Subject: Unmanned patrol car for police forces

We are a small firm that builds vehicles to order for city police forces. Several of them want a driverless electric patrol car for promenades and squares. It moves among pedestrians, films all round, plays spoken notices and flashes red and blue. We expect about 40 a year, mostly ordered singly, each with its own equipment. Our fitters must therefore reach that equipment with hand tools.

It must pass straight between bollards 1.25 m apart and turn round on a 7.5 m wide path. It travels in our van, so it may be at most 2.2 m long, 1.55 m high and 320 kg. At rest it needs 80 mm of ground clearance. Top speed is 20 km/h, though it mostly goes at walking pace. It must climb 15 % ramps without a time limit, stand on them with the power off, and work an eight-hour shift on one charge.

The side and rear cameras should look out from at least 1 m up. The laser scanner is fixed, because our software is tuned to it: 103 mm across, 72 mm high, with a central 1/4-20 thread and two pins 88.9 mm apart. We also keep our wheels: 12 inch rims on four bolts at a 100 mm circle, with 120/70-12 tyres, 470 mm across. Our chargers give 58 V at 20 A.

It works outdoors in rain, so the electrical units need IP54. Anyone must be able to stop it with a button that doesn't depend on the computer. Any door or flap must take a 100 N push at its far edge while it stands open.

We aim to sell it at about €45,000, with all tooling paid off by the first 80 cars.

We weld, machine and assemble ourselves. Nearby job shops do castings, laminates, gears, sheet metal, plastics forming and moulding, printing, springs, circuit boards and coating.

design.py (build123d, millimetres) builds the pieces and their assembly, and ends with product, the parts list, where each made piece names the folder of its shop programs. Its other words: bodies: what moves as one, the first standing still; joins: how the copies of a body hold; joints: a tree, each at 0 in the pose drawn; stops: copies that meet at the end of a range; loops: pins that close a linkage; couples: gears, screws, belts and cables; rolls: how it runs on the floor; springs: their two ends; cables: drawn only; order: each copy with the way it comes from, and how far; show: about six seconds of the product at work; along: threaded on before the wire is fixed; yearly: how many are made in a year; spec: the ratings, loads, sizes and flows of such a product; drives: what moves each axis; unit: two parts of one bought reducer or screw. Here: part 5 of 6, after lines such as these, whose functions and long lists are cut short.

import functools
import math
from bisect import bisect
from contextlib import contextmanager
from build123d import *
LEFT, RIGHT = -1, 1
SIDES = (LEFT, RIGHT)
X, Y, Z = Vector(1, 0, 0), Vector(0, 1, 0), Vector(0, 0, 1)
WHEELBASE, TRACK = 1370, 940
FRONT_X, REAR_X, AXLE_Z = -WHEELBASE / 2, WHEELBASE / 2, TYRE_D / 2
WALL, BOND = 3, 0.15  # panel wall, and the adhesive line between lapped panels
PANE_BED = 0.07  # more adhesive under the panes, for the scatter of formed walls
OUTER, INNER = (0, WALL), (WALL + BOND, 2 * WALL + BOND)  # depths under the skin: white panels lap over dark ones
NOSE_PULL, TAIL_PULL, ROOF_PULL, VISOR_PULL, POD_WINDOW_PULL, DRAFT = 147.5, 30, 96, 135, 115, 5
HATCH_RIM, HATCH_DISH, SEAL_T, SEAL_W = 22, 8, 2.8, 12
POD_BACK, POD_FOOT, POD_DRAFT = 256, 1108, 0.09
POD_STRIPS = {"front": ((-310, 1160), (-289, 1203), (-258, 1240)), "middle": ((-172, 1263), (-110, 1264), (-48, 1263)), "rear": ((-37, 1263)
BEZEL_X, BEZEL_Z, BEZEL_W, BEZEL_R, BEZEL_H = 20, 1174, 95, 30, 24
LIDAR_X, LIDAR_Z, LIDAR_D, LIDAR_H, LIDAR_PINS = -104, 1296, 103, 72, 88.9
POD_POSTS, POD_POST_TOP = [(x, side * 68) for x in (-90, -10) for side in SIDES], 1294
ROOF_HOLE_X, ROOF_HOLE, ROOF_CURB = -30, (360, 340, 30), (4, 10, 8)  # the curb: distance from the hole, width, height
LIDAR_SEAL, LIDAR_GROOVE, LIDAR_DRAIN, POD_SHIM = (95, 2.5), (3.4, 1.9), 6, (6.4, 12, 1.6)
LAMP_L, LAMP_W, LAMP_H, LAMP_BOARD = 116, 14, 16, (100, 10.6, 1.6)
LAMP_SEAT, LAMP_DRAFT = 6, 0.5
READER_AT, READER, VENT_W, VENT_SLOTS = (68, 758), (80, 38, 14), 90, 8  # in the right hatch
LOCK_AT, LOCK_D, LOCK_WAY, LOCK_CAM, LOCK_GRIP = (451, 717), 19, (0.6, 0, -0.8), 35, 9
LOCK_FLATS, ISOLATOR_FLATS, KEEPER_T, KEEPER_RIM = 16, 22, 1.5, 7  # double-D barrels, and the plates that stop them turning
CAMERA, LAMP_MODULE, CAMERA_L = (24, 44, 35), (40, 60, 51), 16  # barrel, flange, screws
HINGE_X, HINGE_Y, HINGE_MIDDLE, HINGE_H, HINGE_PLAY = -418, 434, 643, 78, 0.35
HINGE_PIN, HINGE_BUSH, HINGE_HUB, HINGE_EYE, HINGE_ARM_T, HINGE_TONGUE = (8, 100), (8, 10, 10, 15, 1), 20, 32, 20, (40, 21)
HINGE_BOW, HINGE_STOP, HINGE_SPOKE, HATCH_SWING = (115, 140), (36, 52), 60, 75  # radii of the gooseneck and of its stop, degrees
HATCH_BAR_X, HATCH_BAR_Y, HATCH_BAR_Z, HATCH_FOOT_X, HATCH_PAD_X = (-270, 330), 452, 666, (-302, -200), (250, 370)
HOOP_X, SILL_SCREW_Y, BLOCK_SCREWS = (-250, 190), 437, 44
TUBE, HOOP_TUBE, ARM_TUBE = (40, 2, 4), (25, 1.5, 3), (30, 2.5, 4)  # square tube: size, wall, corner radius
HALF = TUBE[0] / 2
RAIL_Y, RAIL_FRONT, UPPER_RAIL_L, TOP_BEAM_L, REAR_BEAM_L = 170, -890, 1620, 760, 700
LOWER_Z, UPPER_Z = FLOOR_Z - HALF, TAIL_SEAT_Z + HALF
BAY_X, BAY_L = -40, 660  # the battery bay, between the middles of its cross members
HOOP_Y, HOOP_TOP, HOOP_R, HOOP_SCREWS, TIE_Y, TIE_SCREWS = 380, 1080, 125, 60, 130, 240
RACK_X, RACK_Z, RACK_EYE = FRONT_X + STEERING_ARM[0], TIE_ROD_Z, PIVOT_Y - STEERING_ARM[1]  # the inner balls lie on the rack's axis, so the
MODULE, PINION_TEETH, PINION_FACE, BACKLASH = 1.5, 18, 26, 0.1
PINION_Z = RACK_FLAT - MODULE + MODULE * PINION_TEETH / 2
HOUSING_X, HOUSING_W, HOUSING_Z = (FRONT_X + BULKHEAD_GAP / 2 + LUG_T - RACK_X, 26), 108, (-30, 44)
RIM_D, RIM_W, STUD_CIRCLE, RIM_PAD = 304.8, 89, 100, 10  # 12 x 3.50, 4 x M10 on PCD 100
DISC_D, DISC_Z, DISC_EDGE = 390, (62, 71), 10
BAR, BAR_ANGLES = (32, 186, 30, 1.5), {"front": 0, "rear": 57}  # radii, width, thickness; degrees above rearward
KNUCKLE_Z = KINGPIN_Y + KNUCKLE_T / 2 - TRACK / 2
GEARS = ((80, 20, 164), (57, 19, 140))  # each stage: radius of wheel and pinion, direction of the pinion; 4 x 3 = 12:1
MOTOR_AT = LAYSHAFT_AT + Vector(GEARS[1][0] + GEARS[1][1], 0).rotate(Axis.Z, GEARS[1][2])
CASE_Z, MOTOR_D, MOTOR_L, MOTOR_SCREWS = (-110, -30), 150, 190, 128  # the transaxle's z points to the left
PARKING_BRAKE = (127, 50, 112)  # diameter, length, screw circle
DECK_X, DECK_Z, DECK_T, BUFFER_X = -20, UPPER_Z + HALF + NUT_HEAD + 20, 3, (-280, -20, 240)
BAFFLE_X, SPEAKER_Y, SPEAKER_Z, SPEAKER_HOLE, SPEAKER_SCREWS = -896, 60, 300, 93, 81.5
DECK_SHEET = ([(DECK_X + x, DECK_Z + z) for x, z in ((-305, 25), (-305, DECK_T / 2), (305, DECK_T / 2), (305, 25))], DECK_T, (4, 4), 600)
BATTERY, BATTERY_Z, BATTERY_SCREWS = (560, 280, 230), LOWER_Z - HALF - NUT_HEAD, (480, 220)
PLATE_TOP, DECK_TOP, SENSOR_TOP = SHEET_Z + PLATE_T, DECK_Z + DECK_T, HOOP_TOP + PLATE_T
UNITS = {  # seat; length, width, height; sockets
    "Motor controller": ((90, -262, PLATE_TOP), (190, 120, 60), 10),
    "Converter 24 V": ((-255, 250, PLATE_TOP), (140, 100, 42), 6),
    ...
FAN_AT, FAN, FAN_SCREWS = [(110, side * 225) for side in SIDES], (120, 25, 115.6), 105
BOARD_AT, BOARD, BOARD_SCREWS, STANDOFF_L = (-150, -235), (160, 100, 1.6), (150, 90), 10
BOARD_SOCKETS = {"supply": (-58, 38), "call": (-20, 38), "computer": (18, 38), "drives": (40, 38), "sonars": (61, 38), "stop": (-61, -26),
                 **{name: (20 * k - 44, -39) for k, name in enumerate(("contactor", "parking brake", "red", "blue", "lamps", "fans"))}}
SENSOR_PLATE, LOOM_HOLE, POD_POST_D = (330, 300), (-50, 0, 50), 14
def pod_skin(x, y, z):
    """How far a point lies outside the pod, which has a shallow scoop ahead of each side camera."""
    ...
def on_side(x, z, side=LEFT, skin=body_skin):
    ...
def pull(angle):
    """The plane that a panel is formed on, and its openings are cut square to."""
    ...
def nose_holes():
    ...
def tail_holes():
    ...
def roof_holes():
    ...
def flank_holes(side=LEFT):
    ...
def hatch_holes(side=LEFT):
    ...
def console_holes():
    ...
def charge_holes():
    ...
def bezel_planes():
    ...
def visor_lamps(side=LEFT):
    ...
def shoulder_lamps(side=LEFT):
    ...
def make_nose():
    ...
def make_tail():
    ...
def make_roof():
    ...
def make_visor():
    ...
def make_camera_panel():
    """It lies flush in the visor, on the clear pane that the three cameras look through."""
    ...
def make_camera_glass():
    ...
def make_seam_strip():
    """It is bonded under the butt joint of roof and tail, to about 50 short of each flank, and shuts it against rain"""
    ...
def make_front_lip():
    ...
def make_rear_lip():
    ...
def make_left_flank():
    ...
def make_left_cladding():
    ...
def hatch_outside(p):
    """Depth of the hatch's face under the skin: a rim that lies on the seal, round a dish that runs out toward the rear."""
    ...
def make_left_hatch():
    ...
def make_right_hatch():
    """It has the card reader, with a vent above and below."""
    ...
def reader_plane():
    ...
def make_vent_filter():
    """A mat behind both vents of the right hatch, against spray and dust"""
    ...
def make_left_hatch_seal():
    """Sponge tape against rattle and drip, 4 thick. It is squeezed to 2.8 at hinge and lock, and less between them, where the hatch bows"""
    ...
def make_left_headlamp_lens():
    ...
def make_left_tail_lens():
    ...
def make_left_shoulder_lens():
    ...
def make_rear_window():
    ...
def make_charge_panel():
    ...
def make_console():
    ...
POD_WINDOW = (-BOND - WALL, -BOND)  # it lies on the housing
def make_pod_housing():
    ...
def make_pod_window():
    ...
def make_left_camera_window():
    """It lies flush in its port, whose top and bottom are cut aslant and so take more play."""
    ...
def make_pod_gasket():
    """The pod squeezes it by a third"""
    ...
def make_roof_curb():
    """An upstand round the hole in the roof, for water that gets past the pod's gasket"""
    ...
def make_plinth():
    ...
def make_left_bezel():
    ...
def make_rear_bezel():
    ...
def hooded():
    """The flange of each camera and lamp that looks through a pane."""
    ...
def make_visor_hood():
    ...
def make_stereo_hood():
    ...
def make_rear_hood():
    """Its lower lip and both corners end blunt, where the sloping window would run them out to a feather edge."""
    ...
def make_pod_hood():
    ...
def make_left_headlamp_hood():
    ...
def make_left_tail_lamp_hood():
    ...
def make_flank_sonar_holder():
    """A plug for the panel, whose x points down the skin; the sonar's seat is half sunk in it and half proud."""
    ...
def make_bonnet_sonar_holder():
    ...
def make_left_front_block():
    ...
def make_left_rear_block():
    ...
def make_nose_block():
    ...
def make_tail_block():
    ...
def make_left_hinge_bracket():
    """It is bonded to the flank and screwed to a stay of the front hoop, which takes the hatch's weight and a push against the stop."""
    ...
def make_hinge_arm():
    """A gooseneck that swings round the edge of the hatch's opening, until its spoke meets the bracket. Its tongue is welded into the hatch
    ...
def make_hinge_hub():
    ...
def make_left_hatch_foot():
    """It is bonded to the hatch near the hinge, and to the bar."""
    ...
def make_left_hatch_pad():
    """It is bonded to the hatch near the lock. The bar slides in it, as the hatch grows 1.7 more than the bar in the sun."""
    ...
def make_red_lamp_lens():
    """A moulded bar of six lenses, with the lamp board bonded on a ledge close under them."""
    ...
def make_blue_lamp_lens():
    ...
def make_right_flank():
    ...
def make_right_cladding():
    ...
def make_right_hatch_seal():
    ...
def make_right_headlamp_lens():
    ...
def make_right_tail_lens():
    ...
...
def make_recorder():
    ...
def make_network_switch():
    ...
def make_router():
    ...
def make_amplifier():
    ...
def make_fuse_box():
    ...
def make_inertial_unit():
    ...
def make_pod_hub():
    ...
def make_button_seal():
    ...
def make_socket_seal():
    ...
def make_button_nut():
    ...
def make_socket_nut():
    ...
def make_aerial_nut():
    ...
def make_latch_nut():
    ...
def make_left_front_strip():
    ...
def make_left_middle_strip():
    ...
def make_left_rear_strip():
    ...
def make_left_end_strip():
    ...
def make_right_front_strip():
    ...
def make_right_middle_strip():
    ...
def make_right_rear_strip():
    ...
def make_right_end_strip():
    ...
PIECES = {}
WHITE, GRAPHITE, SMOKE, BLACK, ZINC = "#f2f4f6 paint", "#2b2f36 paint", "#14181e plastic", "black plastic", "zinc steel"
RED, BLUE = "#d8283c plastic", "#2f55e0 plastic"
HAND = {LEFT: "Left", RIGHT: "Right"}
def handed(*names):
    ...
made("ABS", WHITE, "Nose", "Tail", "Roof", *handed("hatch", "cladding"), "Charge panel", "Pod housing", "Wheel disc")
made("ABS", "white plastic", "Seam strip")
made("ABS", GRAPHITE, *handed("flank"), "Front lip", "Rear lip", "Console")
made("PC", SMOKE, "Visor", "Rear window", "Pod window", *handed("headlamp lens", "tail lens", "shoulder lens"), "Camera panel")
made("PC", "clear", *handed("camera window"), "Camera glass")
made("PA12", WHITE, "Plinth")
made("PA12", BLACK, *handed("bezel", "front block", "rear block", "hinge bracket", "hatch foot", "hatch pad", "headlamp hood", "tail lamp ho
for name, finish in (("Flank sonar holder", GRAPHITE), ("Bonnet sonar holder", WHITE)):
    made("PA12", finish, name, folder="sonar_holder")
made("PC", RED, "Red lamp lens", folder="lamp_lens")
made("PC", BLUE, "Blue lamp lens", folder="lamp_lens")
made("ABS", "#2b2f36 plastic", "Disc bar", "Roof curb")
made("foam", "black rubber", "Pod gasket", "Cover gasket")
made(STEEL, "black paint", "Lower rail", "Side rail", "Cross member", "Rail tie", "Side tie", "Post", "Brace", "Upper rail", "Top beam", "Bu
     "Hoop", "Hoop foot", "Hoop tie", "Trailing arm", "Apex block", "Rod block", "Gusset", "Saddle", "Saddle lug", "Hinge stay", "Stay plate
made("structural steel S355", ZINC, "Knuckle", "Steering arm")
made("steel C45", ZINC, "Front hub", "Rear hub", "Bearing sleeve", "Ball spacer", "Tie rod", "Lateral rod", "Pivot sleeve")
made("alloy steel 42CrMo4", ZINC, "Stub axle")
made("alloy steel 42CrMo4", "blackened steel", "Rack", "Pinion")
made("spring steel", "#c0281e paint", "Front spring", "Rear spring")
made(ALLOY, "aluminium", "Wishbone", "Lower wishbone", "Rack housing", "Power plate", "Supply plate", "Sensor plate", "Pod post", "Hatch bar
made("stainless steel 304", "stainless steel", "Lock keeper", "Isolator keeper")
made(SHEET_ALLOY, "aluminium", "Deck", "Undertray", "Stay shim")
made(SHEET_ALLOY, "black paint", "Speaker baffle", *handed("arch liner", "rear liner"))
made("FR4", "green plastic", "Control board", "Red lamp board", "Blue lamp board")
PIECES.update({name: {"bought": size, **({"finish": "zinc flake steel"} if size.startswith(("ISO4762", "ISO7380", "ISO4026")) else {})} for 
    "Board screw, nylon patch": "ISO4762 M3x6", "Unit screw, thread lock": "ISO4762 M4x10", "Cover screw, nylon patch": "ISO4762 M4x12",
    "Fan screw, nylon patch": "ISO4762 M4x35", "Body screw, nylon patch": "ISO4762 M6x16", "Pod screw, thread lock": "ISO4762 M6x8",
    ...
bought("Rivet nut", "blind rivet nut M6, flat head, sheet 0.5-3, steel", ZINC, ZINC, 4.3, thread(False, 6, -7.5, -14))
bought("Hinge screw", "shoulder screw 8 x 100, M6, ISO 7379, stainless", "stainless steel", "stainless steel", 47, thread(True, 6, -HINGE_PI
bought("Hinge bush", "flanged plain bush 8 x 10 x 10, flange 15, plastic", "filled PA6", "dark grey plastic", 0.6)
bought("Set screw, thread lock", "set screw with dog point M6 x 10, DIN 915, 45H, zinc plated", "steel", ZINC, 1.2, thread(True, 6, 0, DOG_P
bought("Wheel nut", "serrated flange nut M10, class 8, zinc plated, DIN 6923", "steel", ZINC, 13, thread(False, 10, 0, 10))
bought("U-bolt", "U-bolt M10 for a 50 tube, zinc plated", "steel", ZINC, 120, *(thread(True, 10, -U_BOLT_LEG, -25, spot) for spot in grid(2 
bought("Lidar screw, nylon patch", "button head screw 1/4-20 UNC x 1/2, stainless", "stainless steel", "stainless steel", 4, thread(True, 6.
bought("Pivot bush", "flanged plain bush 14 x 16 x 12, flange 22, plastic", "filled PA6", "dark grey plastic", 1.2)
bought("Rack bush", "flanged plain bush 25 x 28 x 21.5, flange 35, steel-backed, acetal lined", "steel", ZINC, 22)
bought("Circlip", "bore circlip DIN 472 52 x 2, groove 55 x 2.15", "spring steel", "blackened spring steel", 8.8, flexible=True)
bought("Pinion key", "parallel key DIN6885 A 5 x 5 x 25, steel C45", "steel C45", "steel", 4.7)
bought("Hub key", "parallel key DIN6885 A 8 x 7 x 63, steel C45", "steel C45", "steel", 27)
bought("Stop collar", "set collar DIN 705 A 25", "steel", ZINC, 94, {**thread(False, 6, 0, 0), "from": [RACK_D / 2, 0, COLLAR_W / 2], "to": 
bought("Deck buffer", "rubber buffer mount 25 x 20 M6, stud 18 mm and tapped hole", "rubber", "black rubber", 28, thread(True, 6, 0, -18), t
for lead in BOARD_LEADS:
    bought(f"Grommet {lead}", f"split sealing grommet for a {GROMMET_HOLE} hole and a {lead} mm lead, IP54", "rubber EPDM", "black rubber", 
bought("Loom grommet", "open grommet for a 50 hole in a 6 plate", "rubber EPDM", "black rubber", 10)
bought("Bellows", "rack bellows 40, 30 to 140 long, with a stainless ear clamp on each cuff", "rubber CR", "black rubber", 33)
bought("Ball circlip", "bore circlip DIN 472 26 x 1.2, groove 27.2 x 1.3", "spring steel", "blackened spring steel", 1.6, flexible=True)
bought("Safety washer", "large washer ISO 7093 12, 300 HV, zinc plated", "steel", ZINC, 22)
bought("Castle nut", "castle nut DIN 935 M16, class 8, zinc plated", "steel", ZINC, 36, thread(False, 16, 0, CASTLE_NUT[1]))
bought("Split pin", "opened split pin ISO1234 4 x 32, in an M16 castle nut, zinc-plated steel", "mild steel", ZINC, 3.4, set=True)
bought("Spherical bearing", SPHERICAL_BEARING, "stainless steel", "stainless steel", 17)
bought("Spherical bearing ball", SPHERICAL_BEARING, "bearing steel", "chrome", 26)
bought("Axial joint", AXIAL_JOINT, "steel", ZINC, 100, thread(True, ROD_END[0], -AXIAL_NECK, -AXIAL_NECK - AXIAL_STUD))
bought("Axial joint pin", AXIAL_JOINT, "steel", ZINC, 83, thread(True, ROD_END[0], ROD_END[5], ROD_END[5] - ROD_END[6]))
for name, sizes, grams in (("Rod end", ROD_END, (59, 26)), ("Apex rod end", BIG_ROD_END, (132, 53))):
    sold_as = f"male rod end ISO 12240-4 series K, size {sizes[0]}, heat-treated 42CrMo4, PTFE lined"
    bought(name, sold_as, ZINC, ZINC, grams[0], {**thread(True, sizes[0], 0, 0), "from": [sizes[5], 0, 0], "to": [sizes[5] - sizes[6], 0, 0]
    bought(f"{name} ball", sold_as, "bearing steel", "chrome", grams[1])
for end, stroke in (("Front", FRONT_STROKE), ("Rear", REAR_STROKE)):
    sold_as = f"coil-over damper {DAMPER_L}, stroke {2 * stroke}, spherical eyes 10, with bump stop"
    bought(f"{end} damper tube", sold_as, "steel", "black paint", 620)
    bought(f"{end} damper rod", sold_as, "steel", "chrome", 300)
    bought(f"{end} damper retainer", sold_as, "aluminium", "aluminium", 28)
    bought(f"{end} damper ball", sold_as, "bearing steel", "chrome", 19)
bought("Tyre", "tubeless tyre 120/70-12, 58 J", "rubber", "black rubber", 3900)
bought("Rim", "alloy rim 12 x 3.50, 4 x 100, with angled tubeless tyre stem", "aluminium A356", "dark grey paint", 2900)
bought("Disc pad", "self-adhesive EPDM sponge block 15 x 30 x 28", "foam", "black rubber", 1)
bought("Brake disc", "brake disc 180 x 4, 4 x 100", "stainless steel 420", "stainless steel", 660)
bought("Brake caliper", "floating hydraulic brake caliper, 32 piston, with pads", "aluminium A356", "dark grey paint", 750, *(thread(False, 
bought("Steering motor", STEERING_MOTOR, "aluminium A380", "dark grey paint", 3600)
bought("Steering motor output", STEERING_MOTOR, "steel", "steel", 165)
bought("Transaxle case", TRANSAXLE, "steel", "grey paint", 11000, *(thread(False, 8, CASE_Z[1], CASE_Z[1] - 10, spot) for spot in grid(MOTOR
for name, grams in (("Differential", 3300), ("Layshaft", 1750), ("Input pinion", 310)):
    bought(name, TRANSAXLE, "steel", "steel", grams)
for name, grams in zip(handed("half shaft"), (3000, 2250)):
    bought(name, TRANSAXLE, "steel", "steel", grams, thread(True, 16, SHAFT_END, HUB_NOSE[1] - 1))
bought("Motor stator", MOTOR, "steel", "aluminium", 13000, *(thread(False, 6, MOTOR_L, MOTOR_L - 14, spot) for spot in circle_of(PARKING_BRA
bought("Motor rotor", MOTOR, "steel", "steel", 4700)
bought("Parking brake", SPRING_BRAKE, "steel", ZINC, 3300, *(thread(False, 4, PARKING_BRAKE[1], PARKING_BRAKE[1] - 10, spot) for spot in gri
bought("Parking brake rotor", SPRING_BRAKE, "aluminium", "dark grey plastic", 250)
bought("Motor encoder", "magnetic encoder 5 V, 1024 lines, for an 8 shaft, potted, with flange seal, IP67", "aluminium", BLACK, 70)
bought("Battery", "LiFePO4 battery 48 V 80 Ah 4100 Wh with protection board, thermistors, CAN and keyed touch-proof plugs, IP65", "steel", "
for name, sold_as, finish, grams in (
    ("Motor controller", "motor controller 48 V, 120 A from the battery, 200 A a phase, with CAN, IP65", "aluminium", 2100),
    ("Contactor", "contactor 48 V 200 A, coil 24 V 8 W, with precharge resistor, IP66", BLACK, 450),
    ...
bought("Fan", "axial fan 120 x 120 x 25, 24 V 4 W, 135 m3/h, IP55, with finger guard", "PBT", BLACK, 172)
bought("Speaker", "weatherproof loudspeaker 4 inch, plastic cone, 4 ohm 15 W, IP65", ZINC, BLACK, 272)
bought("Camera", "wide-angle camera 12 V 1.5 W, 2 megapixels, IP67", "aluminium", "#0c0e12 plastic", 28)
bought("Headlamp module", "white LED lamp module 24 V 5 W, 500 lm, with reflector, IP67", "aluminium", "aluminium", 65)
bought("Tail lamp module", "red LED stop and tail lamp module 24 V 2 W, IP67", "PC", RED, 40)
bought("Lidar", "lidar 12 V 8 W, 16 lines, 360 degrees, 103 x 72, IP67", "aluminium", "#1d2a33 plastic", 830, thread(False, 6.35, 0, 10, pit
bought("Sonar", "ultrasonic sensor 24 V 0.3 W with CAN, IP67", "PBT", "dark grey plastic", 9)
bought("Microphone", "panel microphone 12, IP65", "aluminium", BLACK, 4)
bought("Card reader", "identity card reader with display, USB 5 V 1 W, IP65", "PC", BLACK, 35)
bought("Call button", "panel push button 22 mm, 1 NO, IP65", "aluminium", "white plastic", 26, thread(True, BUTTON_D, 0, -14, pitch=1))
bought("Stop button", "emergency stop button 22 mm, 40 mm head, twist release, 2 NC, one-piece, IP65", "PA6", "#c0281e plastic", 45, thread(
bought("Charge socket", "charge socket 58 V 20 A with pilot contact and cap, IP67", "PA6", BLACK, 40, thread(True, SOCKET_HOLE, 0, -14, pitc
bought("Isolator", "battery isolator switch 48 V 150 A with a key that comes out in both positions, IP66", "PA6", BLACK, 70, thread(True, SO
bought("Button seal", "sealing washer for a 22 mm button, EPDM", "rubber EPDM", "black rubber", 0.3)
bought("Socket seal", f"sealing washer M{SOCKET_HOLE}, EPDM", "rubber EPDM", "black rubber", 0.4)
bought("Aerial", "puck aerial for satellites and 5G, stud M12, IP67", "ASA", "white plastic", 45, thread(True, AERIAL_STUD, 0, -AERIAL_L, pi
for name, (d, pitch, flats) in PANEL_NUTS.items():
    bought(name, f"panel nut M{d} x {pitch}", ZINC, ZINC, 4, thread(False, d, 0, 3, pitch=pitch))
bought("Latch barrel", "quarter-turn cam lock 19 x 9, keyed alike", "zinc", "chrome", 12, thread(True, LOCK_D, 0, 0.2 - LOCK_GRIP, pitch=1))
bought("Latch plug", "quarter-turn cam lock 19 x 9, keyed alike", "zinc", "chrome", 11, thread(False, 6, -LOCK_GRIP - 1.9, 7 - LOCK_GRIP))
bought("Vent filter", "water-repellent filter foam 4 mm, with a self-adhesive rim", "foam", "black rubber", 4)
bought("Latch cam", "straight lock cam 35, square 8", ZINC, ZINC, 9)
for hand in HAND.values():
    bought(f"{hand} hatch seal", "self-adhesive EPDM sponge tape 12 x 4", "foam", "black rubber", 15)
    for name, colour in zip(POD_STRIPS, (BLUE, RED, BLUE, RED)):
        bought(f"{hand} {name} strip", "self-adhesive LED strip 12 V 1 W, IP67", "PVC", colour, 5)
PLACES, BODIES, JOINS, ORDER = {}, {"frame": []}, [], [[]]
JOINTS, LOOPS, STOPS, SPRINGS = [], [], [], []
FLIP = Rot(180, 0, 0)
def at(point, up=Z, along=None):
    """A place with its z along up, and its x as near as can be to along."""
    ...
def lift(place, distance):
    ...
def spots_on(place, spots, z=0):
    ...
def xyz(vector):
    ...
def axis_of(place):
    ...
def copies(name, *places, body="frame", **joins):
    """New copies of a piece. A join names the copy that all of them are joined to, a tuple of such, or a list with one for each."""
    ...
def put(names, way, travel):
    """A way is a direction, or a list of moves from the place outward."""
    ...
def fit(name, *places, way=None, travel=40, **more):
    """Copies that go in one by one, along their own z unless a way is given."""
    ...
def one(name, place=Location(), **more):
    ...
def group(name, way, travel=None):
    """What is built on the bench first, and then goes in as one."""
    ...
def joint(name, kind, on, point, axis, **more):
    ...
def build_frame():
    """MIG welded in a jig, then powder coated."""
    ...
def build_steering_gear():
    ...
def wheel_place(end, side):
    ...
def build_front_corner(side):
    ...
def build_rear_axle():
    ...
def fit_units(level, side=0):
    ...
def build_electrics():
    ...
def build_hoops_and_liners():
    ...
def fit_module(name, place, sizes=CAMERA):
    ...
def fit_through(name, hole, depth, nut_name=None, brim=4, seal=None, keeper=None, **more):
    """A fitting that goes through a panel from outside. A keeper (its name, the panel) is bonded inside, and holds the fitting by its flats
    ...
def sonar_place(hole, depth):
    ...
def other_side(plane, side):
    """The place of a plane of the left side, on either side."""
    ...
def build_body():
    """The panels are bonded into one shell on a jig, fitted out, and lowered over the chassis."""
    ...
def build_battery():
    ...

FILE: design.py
def build_hatch(side):
    hand, hatch, latch = HAND[side], f"{HAND[side].lower()} hatch", f"{HAND[side].lower()} latch"
    pin = Vector(HINGE_X, side * HINGE_Y, HINGE_MIDDLE)
    *microphones, (point, normal, _) = hatch_holes(side)
    lock = at(point - normal * (BOND - SEAL_T), normal, LOCK_WAY)
    with group(hatch, [X * 130, Y * side * 300]):
        arm = one("Hinge arm", at((pin.X, pin.Y, HATCH_BAR_Z + side * HINGE_ARM_T / 2), Z * -side), body=hatch)
        hub = one("Hinge hub", at(pin - Z * HINGE_H / 2), travel=90, body=hatch, weld=arm)
        bar = one("Hatch bar", Pos(sum(HATCH_BAR_X) / 2, side * HATCH_BAR_Y, HATCH_BAR_Z), way=X, travel=70, body=hatch, weld=arm)
        fit("Hinge bush", *(at(pin + Z * end * HINGE_H / 2, Z * end) for end in SIDES), body=hatch, press=hub)
        foot = one(f"{hand} hatch foot", way=Y * side, body=hatch, glue=bar)
        pad = one(f"{hand} hatch pad", way=X, travel=100, body=hatch)
        with group(f"{hatch} panel", Y * side, 80):
            panel = one(f"{hand} hatch", body=hatch, glue=(foot, pad))
            if side == RIGHT:
                one("Vent filter", way=-Y, body=hatch, glue=panel)
        for hole in microphones:
            fit_through("Microphone", hole, hatch_outside(hole[0]) - PANE_BED, body=hatch, glue=panel)
        if side == RIGHT:
            one("Card reader", reader_plane().location, body=hatch, glue=panel)
        one("Lock keeper", lift(lock, -WALL - BOND) * FLIP, body=hatch, glue=panel)
        barrel, plug = put(copies("Latch barrel", lock, body=hatch) + copies("Latch plug", lock, body=latch), normal, 30)
        one("Latch nut", lift(lock, -WALL - BOND - KEEPER_T) * FLIP, body=hatch)
    ORDER[-1][-1]["turn"] = {"at": xyz(pin), "axis": xyz(Z * side), "angle": HATCH_SWING - 5}  # it is hung standing open
    # Pin, nut and cam are fitted through the open hatch; with it shut, as drawn, their way leads from below
    one("Hinge screw", at(pin - Z * HINGE_PIN[1] / 2, -Z), way=[Z * -115, X * 250, Z * -600])
    one("Lock nut M6", at(pin + Z * HINGE_PIN[1] / 2), way=[Z * 12, Y * side * -15, X * 250, Z * -750])
    from_below = [normal * -200, Z * -750]
    one("Latch cam", lift(lock, -LOCK_GRIP), way=from_below, body=latch)
    one("Cam screw, nylon patch", lift(lock, -LOCK_GRIP - 2) * FLIP, way=from_below, body=latch)
    joint(hatch, "hinge", "frame", pin, Z * side, range=[0, HATCH_SWING], after={latch: 90}, holds_by="hand")  # it swings freely once unlocked
    joint(latch, "hinge", hatch, lock.position, normal * side, range=[0, 90], holds_by=[barrel, plug])
    STOPS.append({"joint": hatch, "at": HATCH_SWING, "between": [arm, f"{hand} hinge bracket-1"]})


def build_pod():
    """The sensors stand on posts and the hoops; the roof only seals against the pod."""
    one("Pod gasket", Pos(0, 0, POD_FOOT), glue="Roof-1")
    one("Roof curb", Pos(ROOF_HOLE_X, 0, POD_FOOT + BOND), glue="Roof-1")
    with group("pod", Z, 120):
        housing = one("Pod housing")
        window = one("Pod window", way=pull(POD_WINDOW_PULL).z_dir, travel=200, glue=housing)
        for side, hand in HAND.items():
            one(f"{hand} camera window", way=pull(POD_WINDOW_PULL).z_dir, glue=housing)
            for name, line in POD_STRIPS.items():
                one(f"{hand} {name} strip", way=on_side(*line[1], side, pod_skin)[1], glue=window)
        for name, plane in zip((*handed("bezel"), "Rear bezel"), bezel_planes()):
            with group(name.lower(), plane.z_dir, 40):
                one(name, glue=housing)
                fit_module("Camera", plane.offset(BEZEL_H - CAMERA_L).location)
        one("Pod hood", way=X, glue=housing)
        for plane in hooded()["pod"]:
            fit_module("Camera", plane.location)
        with group("plinth", Z, 60):
            plinth = one("Plinth", glue=window)
            fit("Insert", *(at((x, y, POD_POST_TOP), -Z) for x, y in POD_POSTS), press=plinth)
            one("Lidar seal", Pos(LIDAR_X, 0, LIDAR_Z - LIDAR_GROOVE[1] / 2))
            one("Lidar", Pos(LIDAR_X, 0, LIDAR_Z))
            one("Lidar screw, nylon patch", at((LIDAR_X, 0, LIDAR_Z - 4), -Z))
        fit("Post stud, nylon patch", *(Pos(x, y, POD_POST_TOP + 10) for x, y in POD_POSTS), way=-Z)
        fit("Pod post", *(Pos(x, y, SENSOR_TOP + POD_SHIM[2]) for x, y in POD_POSTS), way=-Z)
        fit("Pod shim", *(Pos(x, y, SENSOR_TOP) for x, y in POD_POSTS), way=-Z)  # none, one or two, by the roof's height over the hoops
        with group("sensor plate", -Z, 80):
            one("Loom grommet", Pos(*LOOM_HOLE[:2], SENSOR_TOP), snap=one("Sensor plate", Pos(0, 0, HOOP_TOP)))
            fit_units(SENSOR_TOP)
        fit("Body screw, nylon patch", *(at((x, y, HOOP_TOP), -Z) for x, y in POD_POSTS))
    fit("Pod screw, thread lock", *(at((x, y, HOOP_TOP - HOOP_TUBE[1]), -Z) for x, y in SENSOR_SCREWS), way=[Z * -330, Y * 800])


def build_wheel(end, side):
    body, wheel = f"{HAND[side].lower()} {end} wheel", wheel_place(end, side)
    with group(body, Y * side, 160):
        rim = one("Rim", wheel, body=body)
        tyre = one("Tyre", wheel, travel=130, body=body, press=rim)  # levered on and seated by its air
    fit("Wheel nut", *spots_on(wheel, circle_of(STUD_CIRCLE, 4, 45), RIM_PAD), body=body)
    with group(f"{body} disc", Y * side, 80):
        disc = one("Wheel disc", wheel, body=body)
        one("Disc carrier", wheel, way=Y * -side, body=body, glue=disc, snap=next(copy for copy in BODIES[body] if " hub" in copy))
        pads = [wheel * Rot(0, 0, angle) * Pos(RIM_D / 2 + 4, 0, DISC_Z[1] - WALL) * FLIP for angle in (0, 120, 240)]
        fit("Disc pad", *pads, body=body, glue=disc)
        one("Disc bar", lift(wheel, DISC_Z[1]) * Rot(0, 0, -side * BAR_ANGLES[end]), body=body, glue=disc)
    return [body, tyre]


build_frame()
build_steering_gear()
for side in SIDES:
    build_front_corner(side)
build_rear_axle()
build_electrics()
build_hoops_and_liners()
build_body()
build_pod()
for side in SIDES:
    build_hatch(side)
build_battery()
WHEELS = [build_wheel(end, side) for end in BAR_ANGLES for side in SIDES]

# ================================================================ cables
# The ties that hold the looms to the tubes are left off, and a lead that forks is drawn as two from its socket
CABLES = []
ORANGE, LOOM_Z, BRIDGE_Z = "#e06a14 plastic", DECK_TOP + 98, BATTERY_Z + BATTERY[2] + 56
DECK_ENDS = (DECK_X - 322, DECK_X + 322)
LANES = {}


def plug(point, way=Z, body="frame"):
    return body, Vector(point), Vector(way).normalized()


def socket(name, k):
    seat, (_, _, height), _ = UNITS[name]
    return plug(Vector(seat) + (*sockets(name)[k], height + SOCKET_H))


def board_socket(name):
    x, y = BOARD_SOCKETS[name]
    return plug((BOARD_AT[0] + x, BOARD_AT[1] + y, DECK_Z + STANDOFF_L + BOARD[2]))


def pole(name):
    return plug((BAY_X + (BATTERY[0] + POLE[0]) / 2, BATTERY_POLES[name], BATTERY_Z + POLE_Z))


def behind(place, depth, body="frame"):
    """The rear end of a fitting, given its place or its hole."""
    point, normal = (place.position, axis_of(place)) if isinstance(place, Location) else place[:2]
    return plug(point - normal * depth, -normal, body)


def over(end, z):
    return end[1].X, end[1].Y, z


def cable(d, start, *rest, finish="black rubber"):
    """A cable from plug to plug, round corners that are points or (body, point); past a corner of no body it bows freely."""
    *corners, end = rest
    corners = [(corner[0], Vector(corner[1])) if isinstance(corner, tuple) and len(corner) == 2 else ("frame", Vector(corner)) for corner in corners]
    lead = lambda body, point, way, nearest: [] if way.get_angle(nearest - point) < 1 else [(body, point + way * (4.5 * d + 4))]
    line = [start[:2], *lead(*start, (corners or [end])[0][1]), *corners, *lead(*end, (corners or [start])[-1][1]), end[:2]]
    k = 1
    while k < len(line) - 2:
        if (line[k][1] - line[k + 1][1]).length < 7.5 * d:
            line[k:k + 2] = [line[k] if k == 1 else line[k + 1] if k == len(line) - 3 else (line[k][0], (line[k][1] + line[k + 1][1]) / 2)]
        else:
            k += 1
    through = [(start[0], start[1], start[2])]
    for (_, before), (body, corner), (_, after) in zip(line, line[1:], line[2:]):
        coming, going = corner - before, after - corner
        reach = min(10 * d, *(leg.length * (0.9 if last else 0.47) for leg, last in ((coming, before is start[1]), (going, after is end[1]))))
        through += [(body, corner + leg.normalized() * reach * way, leg.normalized()) for leg, way in ((coming, -1), (going, 1))]
    through.append((end[0], end[1], -end[2]))
    CABLES.append({"d": d, "finish": finish, "through": [[body, xyz(point), xyz(way)] for body, point, way in through if body]})


def lane(name):
    """The next free place in a loom, three cables abreast."""
    LANES[name] = LANES.get(name, -1) + 1
    return 6 * (LANES[name] % 3), 6 * (LANES[name] // 3)


def along_rail(start, side, x):
    """From a socket on the deck, down at its edge, and along the inside of an upper rail."""
    across_it, up = lane((side, x > 0))
    edge, y, z = DECK_ENDS[x > 0] + math.copysign(up, x), side * (RAIL_Y - HALF - 6 - across_it), UPPER_Z - 10 + up
    return start, over(start, LOOM_Z + up), (edge, y, LOOM_Z + up), (edge, y, z), (x, y, z)


def up_hoop(start, side, hoop, z):
    """From a socket on the deck, up the inside of a hoop's leg."""
    along_it, inward = lane((side, hoop, "hoop"))
    x, y = HOOP_X[hoop] - 6 + along_it, side * (HOOP_Y - 18 - inward)
    return start, over(start, LOOM_Z), (x, y, LOOM_Z + 10), (x, y, z)


def round_hoop(start, side, hoop, y):
    *leg, (x, leg_y, _) = up_hoop(start, side, hoop, 0)
    z = HOOP_LINE[1][1] - (HOOP_Y - abs(leg_y))
    return *leg, (x, leg_y, z - 100), (x, leg_y - side * 100, z), (x, y, z)


def link(d, start, end, z, **more):
    cable(d, start, over(start, z), over(end, z), end, **more)


def down_side(d, start, end, x=None, z=LOOM_Z, **more):
    """From a socket on the deck, over its side edge, to a unit beside the battery."""
    x, y = x or (start[1].X + end[1].X) / 2, math.copysign(DECK_SHEET[3] / 2 + 28, end[1].Y)
    cable(d, start, over(start, z), (x, y, z), (x, y, 420), over(end, 340), end, **more)


def wire_power():
    heavy, high = functools.partial(cable, 9, finish=ORANGE), LOOM_Z + 30
    inlet, isolator = (behind(hole, SWITCH_L + INNER[0]) for hole in charge_holes())
    plus, fuse, y = pole("plus"), socket("Main fuse", 1), BATTERY_POLES["plus"]
    heavy(plus, over(plus, 410), (DECK_ENDS[1] + 20, y, 460), (DECK_ENDS[1] + 20, y, LOOM_Z), over(fuse, LOOM_Z), fuse)
    for start, y in ((socket("Main fuse", 0), 6), (socket("Contactor", 3), -6)):
        heavy(start, over(start, high), (580, isolator[1].Y + y, 570), plug(isolator[1] + Y * y, isolator[2]))
    down_side(9, socket("Contactor", 0), socket("Motor controller", 0), z=high, finish=ORANGE)
    link(9, pole("minus"), socket("Motor controller", 1), BRIDGE_Z)
    link(4, pole("data"), socket("Motor controller", 8), BRIDGE_Z + 10)
    cable(7, pole("charge"), over(pole("charge"), 455), (600, 0, 455), (625, 0, 552), inlet, finish=ORANGE)
    start = socket("Motor controller", 9)
    cable(3, start, over(start, 400), (230, -110, 415), (400, -60, 455), (600, -8, 455), (625, -8, 552), plug(inlet[1] - Y * 8, inlet[2]))
    motor = Vector(REAR_X + MOTOR_AT.X, -CASE_Z[1], AXLE_Z + MOTOR_AT.Y)
    for k in range(3):
        start, y = socket("Motor controller", 2 + k), motor.Y - MOTOR_L / 3 + 20 * (1 - k)
        heavy(start, over(start, 385), (start[1].X, y, 385), (290, y, 385), (370, y, 325), plug((motor.X - 30, y, motor.Z + MOTOR_D / 2 + 7), -X, "rear axle"))
    brake = motor - Y * (MOTOR_L + PARKING_BRAKE[1])
    start, coil = socket("Motor controller", 7), board_socket("parking brake")
    cable(5, start, over(start, 330), (350, -270, 360), (430, -268, 290), plug(brake - Y * 20, -Y, "rear axle"))
    cable(4, *along_rail(coil, LEFT, 350), (355, -130, 395), (355, -240, 395), (430, -255, 330), plug(brake + Z * 45, -Y, "rear axle"))
    link(5, socket("Contactor", 1), socket("Branch fuse", 1), LOOM_Z + 10, finish=ORANGE)
    down_side(5, socket("Branch fuse", 0), socket("Converter 24 V", 0), z=high, finish=ORANGE)
    link(5, pole("auxiliary minus"), socket("Converter 24 V", 1), BRIDGE_Z)
    link(6, socket("Converter 24 V", 5), socket("Converter 12 V", 0), 245, finish=ORANGE)
    link(6, socket("Converter 24 V", 4), socket("Brake actuator", 0), 290)
    link(4, socket("Motor controller", 6), socket("Brake actuator", 1), BRIDGE_Z - 6)
    down_side(6, socket("Fuse box", 0), socket("Converter 12 V", 1))
    for name, end, d in (("supply", socket("Converter 24 V", 3), 5), ("drives", socket("Motor controller", 5), 4)):
        down_side(d, board_socket(name), end)
    link(4, board_socket("contactor"), socket("Contactor", 2), LOOM_Z)
    down_side(3, socket("Contactor", 2), socket("Brake actuator", 7), 140)
    down_side(6, socket("Brake reservoir", 0), socket("Brake actuator", 9), 240)
    steering = Vector(RACK_X + HOUSING_X[1] + 80, 24, RACK_Z + PINION_Z + 80)
    for d, start, z in ((9, socket("Converter 24 V", 2), 0), (4, socket("Brake actuator", 2), 30), (3, socket("Brake actuator", 7), -15)):
        cable(d, start, over(start, steering.Z + z), (-330, 24, steering.Z + z), plug(steering + Z * z, X))
    for k, side in enumerate(SIDES):
        front, rear, caliper = socket("Brake actuator", 3 + k), socket("Brake actuator", 5 + k), Vector(-96, side * (TRACK / 2 + KNUCKLE_Z + 2), AXLE_Z)
        knuckle = f"{HAND[side].lower()} knuckle"
        bight = [(-775, side * 110, 290), (-775, side * 190, 290), (None, (-775, side * 215, 480)), (None, (-718, side * 385, 480)), (knuckle, (-718, side * 390, 350)), (knuckle, (-778, side * 385, 285))]  # slack for lock and travel
        cable(5, front, over(front, 420), (-100, side * 60, 432), (-420, side * 110, 440), (-775, side * 110, 440), *bight, plug(caliper + X * FRONT_X, Y * -side, knuckle))
        cable(5, rear, over(rear, 370), (335, 225, 370), *([(335, -225, 370)] if side == LEFT else []), (440, side * 262, 255), ("rear axle", (589, side * 300, 235)), plug(caliper + X * REAR_X, Y * -side, "rear axle"))


def wire_deck():
    for k, name in enumerate(("Amplifier", "Computer", "Network switch", "Router", "Recorder"), 1):
        link(4, socket("Fuse box", k), socket(name, 0), LOOM_Z)
    for k, name in enumerate(("Computer", "Router", "Recorder"), 1):
        link(5, socket("Network switch", k), socket(name, 1), LOOM_Z + 6, finish="#3b6fb5 plastic")
    link(4, socket("Computer", 2), socket("Amplifier", 1), LOOM_Z)
    link(4, socket("Computer", 3), board_socket("computer"), LOOM_Z + 6)
    for x, y in FAN_AT:
        link(3, board_socket("fans"), plug((x - 56, y - 40, DECK_TOP + FAN[1])), LOOM_Z - 10)


def wire_body():
    cameras = {name: [behind(plane.location, MODULE_BACK) for plane in planes] for name, planes in hooded().items()}
    cable(4, *along_rail(socket("Recorder", 2), RIGHT, -600), (-600, 60, 720), cameras["visor"][0])
    cable(4, *round_hoop(socket("Recorder", 3), RIGHT, 1, 40), (420, 40, 1040), cameras["rear"][0])
    cable(5, *along_rail(board_socket("stop"), RIGHT, 690), behind(console_holes()[0], SWITCH_L + INNER[0]), finish="#d8c020 plastic")
    for k, (side, hole) in enumerate(zip(SIDES, roof_holes())):
        hatch = f"{HAND[side].lower()} hatch"
        cable(4, *round_hoop(socket("Recorder", 4 + k), side, 0, side * 50), (-520, side * 50, 1010), cameras["stereo"][k])
        cable(3, *round_hoop(socket("Router", 2 + k), RIGHT, k, 0), behind(hole, AERIAL_L))
        cable(4, *along_rail(socket("Amplifier", 2 + k), side, -790), plug((BAFFLE_X + 36, side * SPEAKER_Y, SPEAKER_Z), X))
        cable(4, *along_rail(board_socket("lamps"), side, -755), (-760, side * 135, 405), (-760, side * 240, 405), behind(other_side(hooded()["headlamp"][0], side), MODULE_BACK))
        cable(4, *along_rail(board_socket("lamps"), side, 520), (530, side * 150, 590), behind(other_side(hooded()["tail lamp"][0], side), MODULE_BACK))
        start = socket("Brake actuator", 8)
        cable(3, start, over(start, 400), (330, 230, 410), (360, 215, 560), (530, side * 160, 596), behind(other_side(hooded()["tail lamp"][0], side), MODULE_BACK))
        cable(3, *up_hoop(board_socket("call"), side, 0, 725), (-395, side * 370, 725), behind(flank_holes(side)[2], BUTTON_L + INNER[0]))
        front, rear = (behind(hole, MICROPHONE_L + hatch_outside(hole[0]), hatch) for hole in hatch_holes(side)[:2])
        hinge = lambda radius, angle, z: (hatch, Vector(HINGE_X, side * HINGE_Y, HINGE_MIDDLE + HINGE_PIN[1] / 2 + z) + (X * radius).rotate(Axis.Z, -side * angle))
        cable(3, rear, (hatch, on_side(30, 830, side)[0] - Y * side * 20), front)
        cable(3, *up_hoop(socket("Amplifier", 4 + k), side, 0, 625), (-455, side * 345, 625), (-455, side * 370, 696), hinge(36, 58, 8), hinge(125, 58, 8), front)
        if side == RIGHT:
            reader = behind(reader_plane().location, READER[2], hatch)
            cable(3, *up_hoop(socket("Computer", 4), side, 0, 619), (-461, 345, 619), (-461, 370, 702), hinge(36, 58, 14), hinge(125, 58, 14), hinge(135, 0, 14), (hatch, (0, 445, 730)), reader)
    lamps = [lamp for side in SIDES for lamp in (visor_lamps(side), shoulder_lamps(side))[::-side]]
    for k, colour in enumerate(("blue", "red")):
        ends = [behind(pair[k][1].location, LAMP_SEAT + LAMP_BOARD[2]) for pair in lamps]
        cant = lambda side: [(x, side * 406, 925 - 6 * k) for x in (-160, 260)]
        cable(3, *up_hoop(board_socket(colour), LEFT, 0, 860), (-205, -365, 905), (-210, -392, 975), ends[0])
        cable(3, ends[0], *cant(LEFT), ends[1])
        cable(3, ends[1], (480, 0, 1015 - 6 * k), ends[2])
        cable(3, ends[3], *cant(RIGHT), ends[2])
    sonar = lambda hole, depth=0: behind(sonar_place(hole, depth), SONAR_L)
    for side, nose, tail in zip(SIDES, nose_holes(), tail_holes()):
        front, rear = (sonar(hole, INNER[0]) for hole in flank_holes(side)[:2])
        start = board_socket("sonars")
        cable(3, start, over(start, LOOM_Z + 12), (-330, side * 320, LOOM_Z), (-520, side * 455, 555), front)
        cable(3, front, (-590, side * 450, 545), sonar(nose))
        cable(3, start, over(start, LOOM_Z + 12), (290, side * 320, LOOM_Z), (620, side * 420, 575), (690, side * 468, 566), rear)
        cable(3, start, over(start, LOOM_Z + 12), (290, side * 314, LOOM_Z), (730, side * 290, 560), (790, side * 290, 490), behind(tail, SONAR_L))


def wire_pod():
    x, y, _ = LOOM_HOLE
    top = SENSOR_TOP + 64
    for k, (d, start) in enumerate(((5, socket("Network switch", 4)), (4, socket("Fuse box", 6)))):
        end, lane_y = socket("Pod hub", 3 + k), y + 8 - 16 * k
        cable(d, *round_hoop(start, RIGHT, 0, lane_y), (x, lane_y, 1030), (x, lane_y, top), over(end, top), end)
    ahead = [behind(plane.location, MODULE_BACK) for plane in hooded()["pod"]]
    left, right, rear = (behind(plane.offset(BEZEL_H - CAMERA_L).location, MODULE_BACK) for plane in bezel_planes())
    lidar = plug((LIDAR_X + 32, 0, LIDAR_Z - 8), -Z)
    for k, end in zip((0, 1, 2, 6, 7, 8, 9), (*ahead, lidar, left, right, socket("Inertial unit", 0), rear)):
        start = socket("Pod hub", k)
        cable(4, start, over(start, top + 12), end)
    for side in SIDES:
        for line in POD_STRIPS.values():
            start, (point, normal) = socket("Pod hub", 5), on_side(*line[1], side, pod_skin)
            for shift, colour in ((X, RED), (-X, BLACK)):
                corners = [over(start, 1215), *([(-50, -40, 1225), (-50, 110, 1225)] if side == RIGHT else []), point - normal * 22]
                cable(1.4, plug(start[1] + shift), *(shift + corner for corner in corners), plug(point + shift - normal * POD_WINDOW[0], -normal), finish=colour)


wire_power()
wire_deck()
wire_body()
wire_pod()

if __name__ == "__main__":
    def placed(name, piece):
        return [place * piece for place in PLACES[name]]

    assembly = Compound(children=[
        *placed("Nose", make_nose()),  # Nose
        *placed("Tail", make_tail()),  # Tail
        *placed("Roof", make_roof()),  # Roof
        *placed("Left hatch", make_left_hatch()),  # Left hatch
        *placed("Right hatch", make_right_hatch()),  # Right hatch
        *placed("Left cladding", make_left_cladding()),  # Left cladding
        *placed("Right cladding", make_right_cladding()),  # Right cladding
        *placed("Charge panel", make_charge_panel()),  # Charge panel
        *placed("Pod housing", make_pod_housing()),  # Pod housing
        *placed("Wheel disc", make_wheel_disc()),  # Wheel disc
        *placed("Seam strip", make_seam_strip()),  # Seam strip
        *placed("Left flank", make_left_flank()),  # Left flank
        *placed("Right flank", make_right_flank()),  # Right flank
        *placed("Front lip", make_front_lip()),  # Front lip
        *placed("Rear lip", make_rear_lip()),  # Rear lip
        *placed("Console", make_console()),  # Console
        *placed("Visor", make_visor()),  # Visor
        *placed("Rear window", make_rear_window()),  # Rear window
        *placed("Pod window", make_pod_window()),  # Pod window
        *placed("Left headlamp lens", make_left_headlamp_lens()),  # Left headlamp lens
        *placed("Right headlamp lens", make_right_headlamp_lens()),  # Right headlamp lens
        *placed("Left tail lens", make_left_tail_lens()),  # Left tail lens
        *placed("Right tail lens", make_right_tail_lens()),  # Right tail lens
        *placed("Left shoulder lens", make_left_shoulder_lens()),  # Left shoulder lens
        *placed("Right shoulder lens", make_right_shoulder_lens()),  # Right shoulder lens
        *placed("Camera panel", make_camera_panel()),  # Camera panel
        *placed("Left camera window", make_left_camera_window()),  # Left camera window
        *placed("Right camera window", make_right_camera_window()),  # Right camera window
        *placed("Camera glass", make_camera_glass()),  # Camera glass
        *placed("Plinth", make_plinth()),  # Plinth
        *placed("Left bezel", make_left_bezel()),  # Left bezel
        *placed("Right bezel", make_right_bezel()),  # Right bezel
        *placed("Left front block", make_left_front_block()),  # Left front block
        *placed("Right front block", make_right_front_block()),  # Right front block
        *placed("Left rear block", make_left_rear_block()),  # Left rear block
        *placed("Right rear block", make_right_rear_block()),  # Right rear block
        *placed("Left hinge bracket", make_left_hinge_bracket()),  # Left hinge bracket
        *placed("Right hinge bracket", make_right_hinge_bracket()),  # Right hinge bracket
        *placed("Left hatch foot", make_left_hatch_foot()),  # Left hatch foot
        *placed("Right hatch foot", make_right_hatch_foot()),  # Right hatch foot
        *placed("Left hatch pad", make_left_hatch_pad()),  # Left hatch pad
        *placed("Right hatch pad", make_right_hatch_pad()),  # Right hatch pad
        *placed("Left headlamp hood", make_left_headlamp_hood()),  # Left headlamp hood
        *placed("Right headlamp hood", make_right_headlamp_hood()),  # Right headlamp hood
        *placed("Left tail lamp hood", make_left_tail_lamp_hood()),  # Left tail lamp hood
        *placed("Right tail lamp hood", make_right_tail_lamp_hood()),  # Right tail lamp hood
        *placed("Rear bezel", make_rear_bezel()),  # Rear bezel
        *placed("Nose block", make_nose_block()),  # Nose block
        *placed("Tail block", make_tail_block()),  # Tail block
        *placed("Visor hood", make_visor_hood()),  # Visor hood
        *placed("Stereo hood", make_stereo_hood()),  # Stereo hood
        *placed("Rear hood", make_rear_hood()),  # Rear hood
        *placed("Pod hood", make_pod_hood()),  # Pod hood
        *placed("Disc carrier", make_disc_carrier()),  # Disc carrier
        *placed("Board cover", make_board_cover()),  # Board cover
        *placed("Flank sonar holder", make_flank_sonar_holder()),  # Flank sonar holder
        *placed("Bonnet sonar holder", make_bonnet_sonar_holder()),  # Bonnet sonar holder
        *placed("Red lamp lens", make_red_lamp_lens()),  # Red lamp lens
        *placed("Blue lamp lens", make_blue_lamp_lens()),  # Blue lamp lens
        *placed("Disc bar", make_disc_bar()),  # Disc bar
        *placed("Roof curb", make_roof_curb()),  # Roof curb
        *placed("Pod gasket", make_pod_gasket()),  # Pod gasket
        *placed("Cover gasket", make_cover_gasket()),  # Cover gasket
        *placed("Lower rail", make_lower_rail()),  # Lower rail
        *placed("Side rail", make_side_rail()),  # Side rail
        *placed("Cross member", make_cross_member()),  # Cross member
        *placed("Rail tie", make_rail_tie()),  # Rail tie
        *placed("Side tie", make_side_tie()),  # Side tie
        *placed("Post", make_post()),  # Post
        *placed("Brace", make_brace()),  # Brace
        *placed("Upper rail", make_upper_rail()),  # Upper rail
        *placed("Top beam", make_top_beam()),  # Top beam
        *placed("Bulkhead", make_bulkhead()),  # Bulkhead
        *placed("Front damper lug", make_front_damper_lug()),  # Front damper lug
        *placed("Rear damper lug", make_rear_damper_lug()),  # Rear damper lug
        *placed("Apex lug", make_apex_lug()),  # Apex lug
        *placed("End plate", make_end_plate()),  # End plate
        *placed("Outrigger", make_outrigger()),  # Outrigger
        *placed("Hoop", make_hoop()),  # Hoop
        *placed("Hoop foot", make_hoop_foot()),  # Hoop foot
        *placed("Hoop tie", make_hoop_tie()),  # Hoop tie
        *placed("Trailing arm", make_trailing_arm()),  # Trailing arm
        *placed("Apex block", make_apex_block()),  # Apex block
        *placed("Rod block", make_rod_block()),  # Rod block
        *placed("Gusset", make_gusset()),  # Gusset
        *placed("Saddle", make_saddle()),  # Saddle
        *placed("Saddle lug", make_saddle_lug()),  # Saddle lug
        *placed("Hinge stay", make_hinge_stay()),  # Hinge stay
        *placed("Stay plate", make_stay_plate()),  # Stay plate
        *placed("Rear beam", make_rear_beam()),  # Rear beam
        *placed("Liner seat", make_liner_seat()),  # Liner seat
        *placed("Knuckle", make_knuckle()),  # Knuckle
        *placed("Steering arm", make_steering_arm()),  # Steering arm
        *placed("Front hub", make_front_hub()),  # Front hub
        *placed("Rear hub", make_rear_hub()),  # Rear hub
        *placed("Bearing sleeve", make_bearing_sleeve()),  # Bearing sleeve
        *placed("Ball spacer", make_ball_spacer()),  # Ball spacer
        *placed("Tie rod", make_tie_rod()),  # Tie rod
        *placed("Lateral rod", make_lateral_rod()),  # Lateral rod
        *placed("Pivot sleeve", make_pivot_sleeve()),  # Pivot sleeve
        *placed("Stub axle", make_stub_axle()),  # Stub axle
        *placed("Rack", make_rack()),  # Rack
        *placed("Pinion", make_pinion()),  # Pinion
        *placed("Front spring", make_front_spring()),  # Front spring
        *placed("Rear spring", make_rear_spring()),  # Rear spring
        *placed("Wishbone", make_wishbone()),  # Wishbone
        *placed("Lower wishbone", make_lower_wishbone()),  # Lower wishbone
        *placed("Rack housing", make_rack_housing()),  # Rack housing
        *placed("Power plate", make_power_plate()),  # Power plate
        *placed("Supply plate", make_supply_plate()),  # Supply plate
        *placed("Sensor plate", make_sensor_plate()),  # Sensor plate

        *placed("Pod post", make_pod_post()),  # Pod post
        *placed("Hatch bar", make_hatch_bar()),  # Hatch bar
        *placed("Hinge arm", make_hinge_arm()),  # Hinge arm
        *placed("Hinge hub", make_hinge_hub()),  # Hinge hub
        *placed("Lock keeper", make_lock_keeper()),  # Lock keeper
        *placed("Isolator keeper", make_isolator_keeper()),  # Isolator keeper
        *placed("Deck", make_deck()),  # Deck
        *placed("Undertray", make_undertray()),  # Undertray
        *placed("Stay shim", make_stay_shim()),  # Stay shim
        *placed("Speaker baffle", make_speaker_baffle()),  # Speaker baffle
        *placed("Left arch liner", make_left_arch_liner()),  # Left arch liner
        *placed("Right arch liner", make_right_arch_liner()),  # Right arch liner
        *placed("Left rear liner", make_left_rear_liner()),  # Left rear liner
        *placed("Right rear liner", make_right_rear_liner()),  # Right rear liner
        *placed("Control board", make_control_board()),  # Control board
        *placed("Red lamp board", make_red_lamp_board()),  # Red lamp board
        *placed("Blue lamp board", make_blue_lamp_board()),  # Blue lamp board
        *placed("Board screw, nylon patch", make_board_screw()),  # Board screw, nylon patch
        *placed("Unit screw, thread lock", make_unit_screw()),  # Unit screw, thread lock
        *placed("Cover screw, nylon patch", make_cover_screw()),  # Cover screw, nylon patch
        *placed("Fan screw, nylon patch", make_fan_screw()),  # Fan screw, nylon patch
        *placed("Body screw, nylon patch", make_body_screw()),  # Body screw, nylon patch
        *placed("Pod screw, thread lock", make_pod_screw()),  # Pod screw, thread lock
        *placed("Brake screw, thread lock", make_brake_screw()),  # Brake screw, thread lock
        *placed("Flange screw, thread lock", make_flange_screw()),  # Flange screw, thread lock
        *placed("Hoop screw", make_hoop_screw()),  # Hoop screw
        *placed("Stay screw, nylon patch", make_stay_screw()),  # Stay screw, nylon patch
        *placed("Caliper screw, thread lock", make_caliper_screw()),  # Caliper screw, thread lock
        *placed("Housing screw", make_housing_screw()),  # Housing screw
        *placed("Wheel stud, thread lock", make_wheel_stud()),  # Wheel stud, thread lock
        *placed("Damper screw", make_damper_screw()),  # Damper screw
        *placed("Wishbone screw", make_wishbone_screw()),  # Wishbone screw
        *placed("Rod screw, thread lock", make_rod_screw()),  # Rod screw, thread lock
        *placed("Kingpin screw, thread lock", make_kingpin_screw()),  # Kingpin screw, thread lock
        *placed("Joint screw, thread lock", make_joint_screw()),  # Joint screw, thread lock
        *placed("Apex screw", make_apex_screw()),  # Apex screw
        *placed("Pivot screw", make_pivot_screw()),  # Pivot screw
        *placed("Buffer screw, thread lock", make_buffer_screw()),  # Buffer screw, thread lock
        *placed("Cam screw, nylon patch", make_cam_screw()),  # Cam screw, nylon patch
        *placed("Sheet screw, thread lock", make_sheet_screw()),  # Sheet screw, thread lock
        *placed("Plate screw, thread lock", make_plate_screw()),  # Plate screw, thread lock
        *placed("Battery screw, thread lock", make_battery_screw()),  # Battery screw, thread lock
        *placed("Tapping screw", make_tapping_screw()),  # Tapping screw
        *placed("Post stud, nylon patch", make_post_stud()),  # Post stud, nylon patch
        *placed("Lock nut M6", make_lock_nut_m6()),  # Lock nut M6
        *placed("Lock nut M8", make_lock_nut_m8()),  # Lock nut M8
        *placed("Lock nut M10", make_lock_nut_m10()),  # Lock nut M10
        *placed("Lock nut M12", make_lock_nut_m12()),  # Lock nut M12
        *placed("Lock nut M16", make_lock_nut_m16()),  # Lock nut M16
        *placed("Rod end nut", make_rod_end_nut()),  # Rod end nut
        *placed("Apex rod end nut", make_apex_rod_end_nut()),  # Apex rod end nut
        *placed("Axle washer", make_axle_washer()),  # Axle washer
        *placed("Insert", make_insert()),  # Insert
        *placed("Clinch nut", make_clinch_nut()),  # Clinch nut
        *placed("Standoff", make_standoff()),  # Standoff
        *placed("Bearing 6002 inner", make_bearing_6002_inner()),  # Bearing 6002 inner
        *placed("Bearing 6002 outer", make_bearing_6002_outer()),  # Bearing 6002 outer
        *placed("Bearing 6204 inner", make_bearing_6204_inner()),  # Bearing 6204 inner
        *placed("Bearing 6204 outer", make_bearing_6204_outer()),  # Bearing 6204 outer
        *placed("Bearing 6205 inner", make_bearing_6205_inner()),  # Bearing 6205 inner
        *placed("Bearing 6205 outer", make_bearing_6205_outer()),  # Bearing 6205 outer
        *placed("Lidar seal", make_lidar_seal()),  # Lidar seal
        *placed("Pod shim", make_pod_shim()),  # Pod shim
        *placed("Rivet nut", make_rivet_nut()),  # Rivet nut
        *placed("Hinge screw", make_hinge_screw()),  # Hinge screw
        *placed("Hinge bush", make_hinge_bush()),  # Hinge bush
        *placed("Set screw, thread lock", make_set_screw()),  # Set screw, thread lock
        *placed("Wheel nut", make_wheel_nut()),  # Wheel nut
        *placed("U-bolt", make_u_bolt()),  # U-bolt
        *placed("Lidar screw, nylon patch", make_lidar_screw()),  # Lidar screw, nylon patch
        *placed("Pivot bush", make_pivot_bush()),  # Pivot bush
        *placed("Rack bush", make_rack_bush()),  # Rack bush
        *placed("Circlip", make_circlip()),  # Circlip
        *placed("Pinion key", make_pinion_key()),  # Pinion key
        *placed("Hub key", make_hub_key()),  # Hub key
        *placed("Stop collar", make_stop_collar()),  # Stop collar
        *placed("Deck buffer", make_deck_buffer()),  # Deck buffer
        *placed("Grommet 3", make_grommet_3()),  # Grommet 3
        *placed("Grommet 4", make_grommet_4()),  # Grommet 4
        *placed("Grommet 5", make_grommet_5()),  # Grommet 5
        *placed("Loom grommet", make_loom_grommet()),  # Loom grommet
        *placed("Bellows", make_bellows()),  # Bellows
        *placed("Ball circlip", make_ball_circlip()),  # Ball circlip
        *placed("Safety washer", make_safety_washer()),  # Safety washer
        *placed("Castle nut", make_castle_nut()),  # Castle nut
        *placed("Split pin", make_split_pin()),  # Split pin
        *placed("Spherical bearing", make_spherical_bearing()),  # Spherical bearing
        *placed("Spherical bearing ball", make_spherical_bearing_ball()),  # Spherical bearing ball
        *placed("Axial joint", make_axial_joint()),  # Axial joint
        *placed("Axial joint pin", make_axial_joint_pin()),  # Axial joint pin
        *placed("Rod end", make_rod_end()),  # Rod end
        *placed("Rod end ball", make_rod_end_ball()),  # Rod end ball
        *placed("Apex rod end", make_apex_rod_end()),  # Apex rod end
        *placed("Apex rod end ball", make_apex_rod_end_ball()),  # Apex rod end ball
        *placed("Front damper tube", make_front_damper_tube()),  # Front damper tube
        *placed("Front damper rod", make_front_damper_rod()),  # Front damper rod
        *placed("Front damper retainer", make_front_damper_retainer()),  # Front damper retainer
        *placed("Front damper ball", make_front_damper_ball()),  # Front damper ball
        *placed("Rear damper tube", make_rear_damper_tube()),  # Rear damper tube
        *placed("Rear damper rod", make_rear_damper_rod()),  # Rear damper rod
        *placed("Rear damper retainer", make_rear_damper_retainer()),  # Rear damper retainer
        *placed("Rear damper ball", make_rear_damper_ball()),  # Rear damper ball
        *placed("Tyre", make_tyre()),  # Tyre
        *placed("Rim", make_rim()),  # Rim
        *placed("Disc pad", make_disc_pad()),  # Disc pad
        *placed("Brake disc", make_brake_disc()),  # Brake disc
        *placed("Brake caliper", make_brake_caliper()),  # Brake caliper
        *placed("Steering motor", make_steering_motor()),  # Steering motor
        *placed("Steering motor output", make_steering_motor_output()),  # Steering motor output
        *placed("Transaxle case", make_transaxle_case()),  # Transaxle case
        *placed("Differential", make_differential()),  # Differential
        *placed("Layshaft", make_layshaft()),  # Layshaft
        *placed("Input pinion", make_input_pinion()),  # Input pinion
        *placed("Left half shaft", make_left_half_shaft()),  # Left half shaft
        *placed("Right half shaft", make_right_half_shaft()),  # Right half shaft
        *placed("Motor stator", make_motor_stator()),  # Motor stator
        *placed("Motor rotor", make_motor_rotor()),  # Motor rotor
        *placed("Parking brake", make_parking_brake()),  # Parking brake
        *placed("Parking brake rotor", make_parking_brake_rotor()),  # Parking brake rotor
        *placed("Motor encoder", make_motor_encoder()),  # Motor encoder
        *placed("Battery", make_battery()),  # Battery
        *placed("Motor controller", make_motor_controller()),  # Motor controller
        *placed("Contactor", make_contactor()),  # Contactor
        *placed("Main fuse", make_main_fuse()),  # Main fuse
        *placed("Branch fuse", make_branch_fuse()),  # Branch fuse
        *placed("Converter 24 V", make_converter_24_v()),  # Converter 24 V
        *placed("Converter 12 V", make_converter_12_v()),  # Converter 12 V
        *placed("Brake actuator", make_brake_actuator()),  # Brake actuator
        *placed("Brake reservoir", make_brake_reservoir()),  # Brake reservoir
        *placed("Computer", make_computer()),  # Computer
        *placed("Recorder", make_recorder()),  # Recorder
        *placed("Network switch", make_network_switch()),  # Network switch
        *placed("Router", make_router()),  # Router
        *placed("Amplifier", make_amplifier()),  # Amplifier
        *placed("Fuse box", make_fuse_box()),  # Fuse box
        *placed("Inertial unit", make_inertial_unit()),  # Inertial unit
        *placed("Pod hub", make_pod_hub()),  # Pod hub
        *placed("Fan", make_fan()),  # Fan
        *placed("Speaker", make_speaker()),  # Speaker
        *placed("Camera", make_camera()),  # Camera
        *placed("Headlamp module", make_headlamp_module()),  # Headlamp module
        *placed("Tail lamp module", make_tail_lamp_module()),  # Tail lamp module
        *placed("Lidar", make_lidar()),  # Lidar
        *placed("Sonar", make_sonar()),  # Sonar
        *placed("Microphone", make_microphone()),  # Microphone
        *placed("Card reader", make_card_reader()),  # Card reader
        *placed("Call button", make_call_button()),  # Call button
        *placed("Stop button", make_stop_button()),  # Stop button
        *placed("Charge socket", make_charge_socket()),  # Charge socket
        *placed("Isolator", make_isolator()),  # Isolator
        *placed("Button seal", make_button_seal()),  # Button seal
        *placed("Socket seal", make_socket_seal()),  # Socket seal
        *placed("Aerial", make_aerial()),  # Aerial
        *placed("Button nut", make_button_nut()),  # Button nut
        *placed("Socket nut", make_socket_nut()),  # Socket nut
        *placed("Aerial nut", make_aerial_nut()),  # Aerial nut
        *placed("Latch nut", make_latch_nut()),  # Latch nut
        *placed("Latch barrel", make_latch_barrel()),  # Latch barrel
        *placed("Latch plug", make_latch_plug()),  # Latch plug
        *placed("Vent filter", make_vent_filter()),  # Vent filter
        *placed("Latch cam", make_latch_cam()),  # Latch cam
        *placed("Left hatch seal", make_left_hatch_seal()),  # Left hatch seal
        *placed("Left front strip", make_left_front_strip()),  # Left front strip
        *placed("Left middle strip", make_left_middle_strip()),  # Left middle strip
        *placed("Left rear strip", make_left_rear_strip()),  # Left rear strip
        *placed("Left end strip", make_left_end_strip()),  # Left end strip
        *placed("Right hatch seal", make_right_hatch_seal()),  # Right hatch seal
        *placed("Right front strip", make_right_front_strip()),  # Right front strip
        *placed("Right middle strip", make_right_middle_strip()),  # Right middle strip
        *placed("Right rear strip", make_right_rear_strip()),  # Right rear strip
        *placed("Right end strip", make_right_end_strip()),  # Right end strip
    ])

RATIOS = [wheel / pinion for wheel, pinion, _ in GEARS]
product = {
    "name": "Police patrol robot vehicle",
    "yearly": 40,
    "pieces": PIECES,
    "bodies": BODIES,
    "joins": JOINS,
    "joints": JOINTS,
    "loops": LOOPS,
    "stops": STOPS,
    "springs": SPRINGS,
    "couples": [
        {"follows": "rack", "drive": "steering", "ratio": RACK_PITCH * PINION_TEETH / 360, "between": ["Rack-1", "Pinion-1"]},
        # Both wheels follow the cage as on a straight; in a bend the differential lets them differ
        {"follows": "left rear wheel", "drive": "differential", "ratio": 1, "between": ["Left half shaft-1", "Differential-1"], "unit": True},
        {"follows": "right rear wheel", "drive": "differential", "ratio": 1, "between": ["Right half shaft-1", "Differential-1"], "unit": True},
        {"follows": "layshaft", "drive": "differential", "ratio": -RATIOS[0], "between": ["Layshaft-1", "Differential-1"], "unit": True},
        {"follows": "motor", "drive": "layshaft", "ratio": -RATIOS[1], "between": ["Input pinion-1", "Layshaft-1"], "unit": True},
    ],
    # One motor drives both rear wheels through the differential: 11.5 and 45 N m x 12 x 0.9
    "drives": [
        {"joint": "differential", "by": ["Motor stator-1", "Motor rotor-1"], "rated": 124, "peak": 480, "speed": 1350, "brake": True},
        {"joint": "steering", "by": ["Steering motor-1", "Steering motor output-1"], "rated": 14, "peak": 30, "speed": 420},
    ],
    "rolls": {"along": [-1, 0, 0], "wheels": WHEELS, "driven_by": "left rear wheel"},  # both rear wheels drive
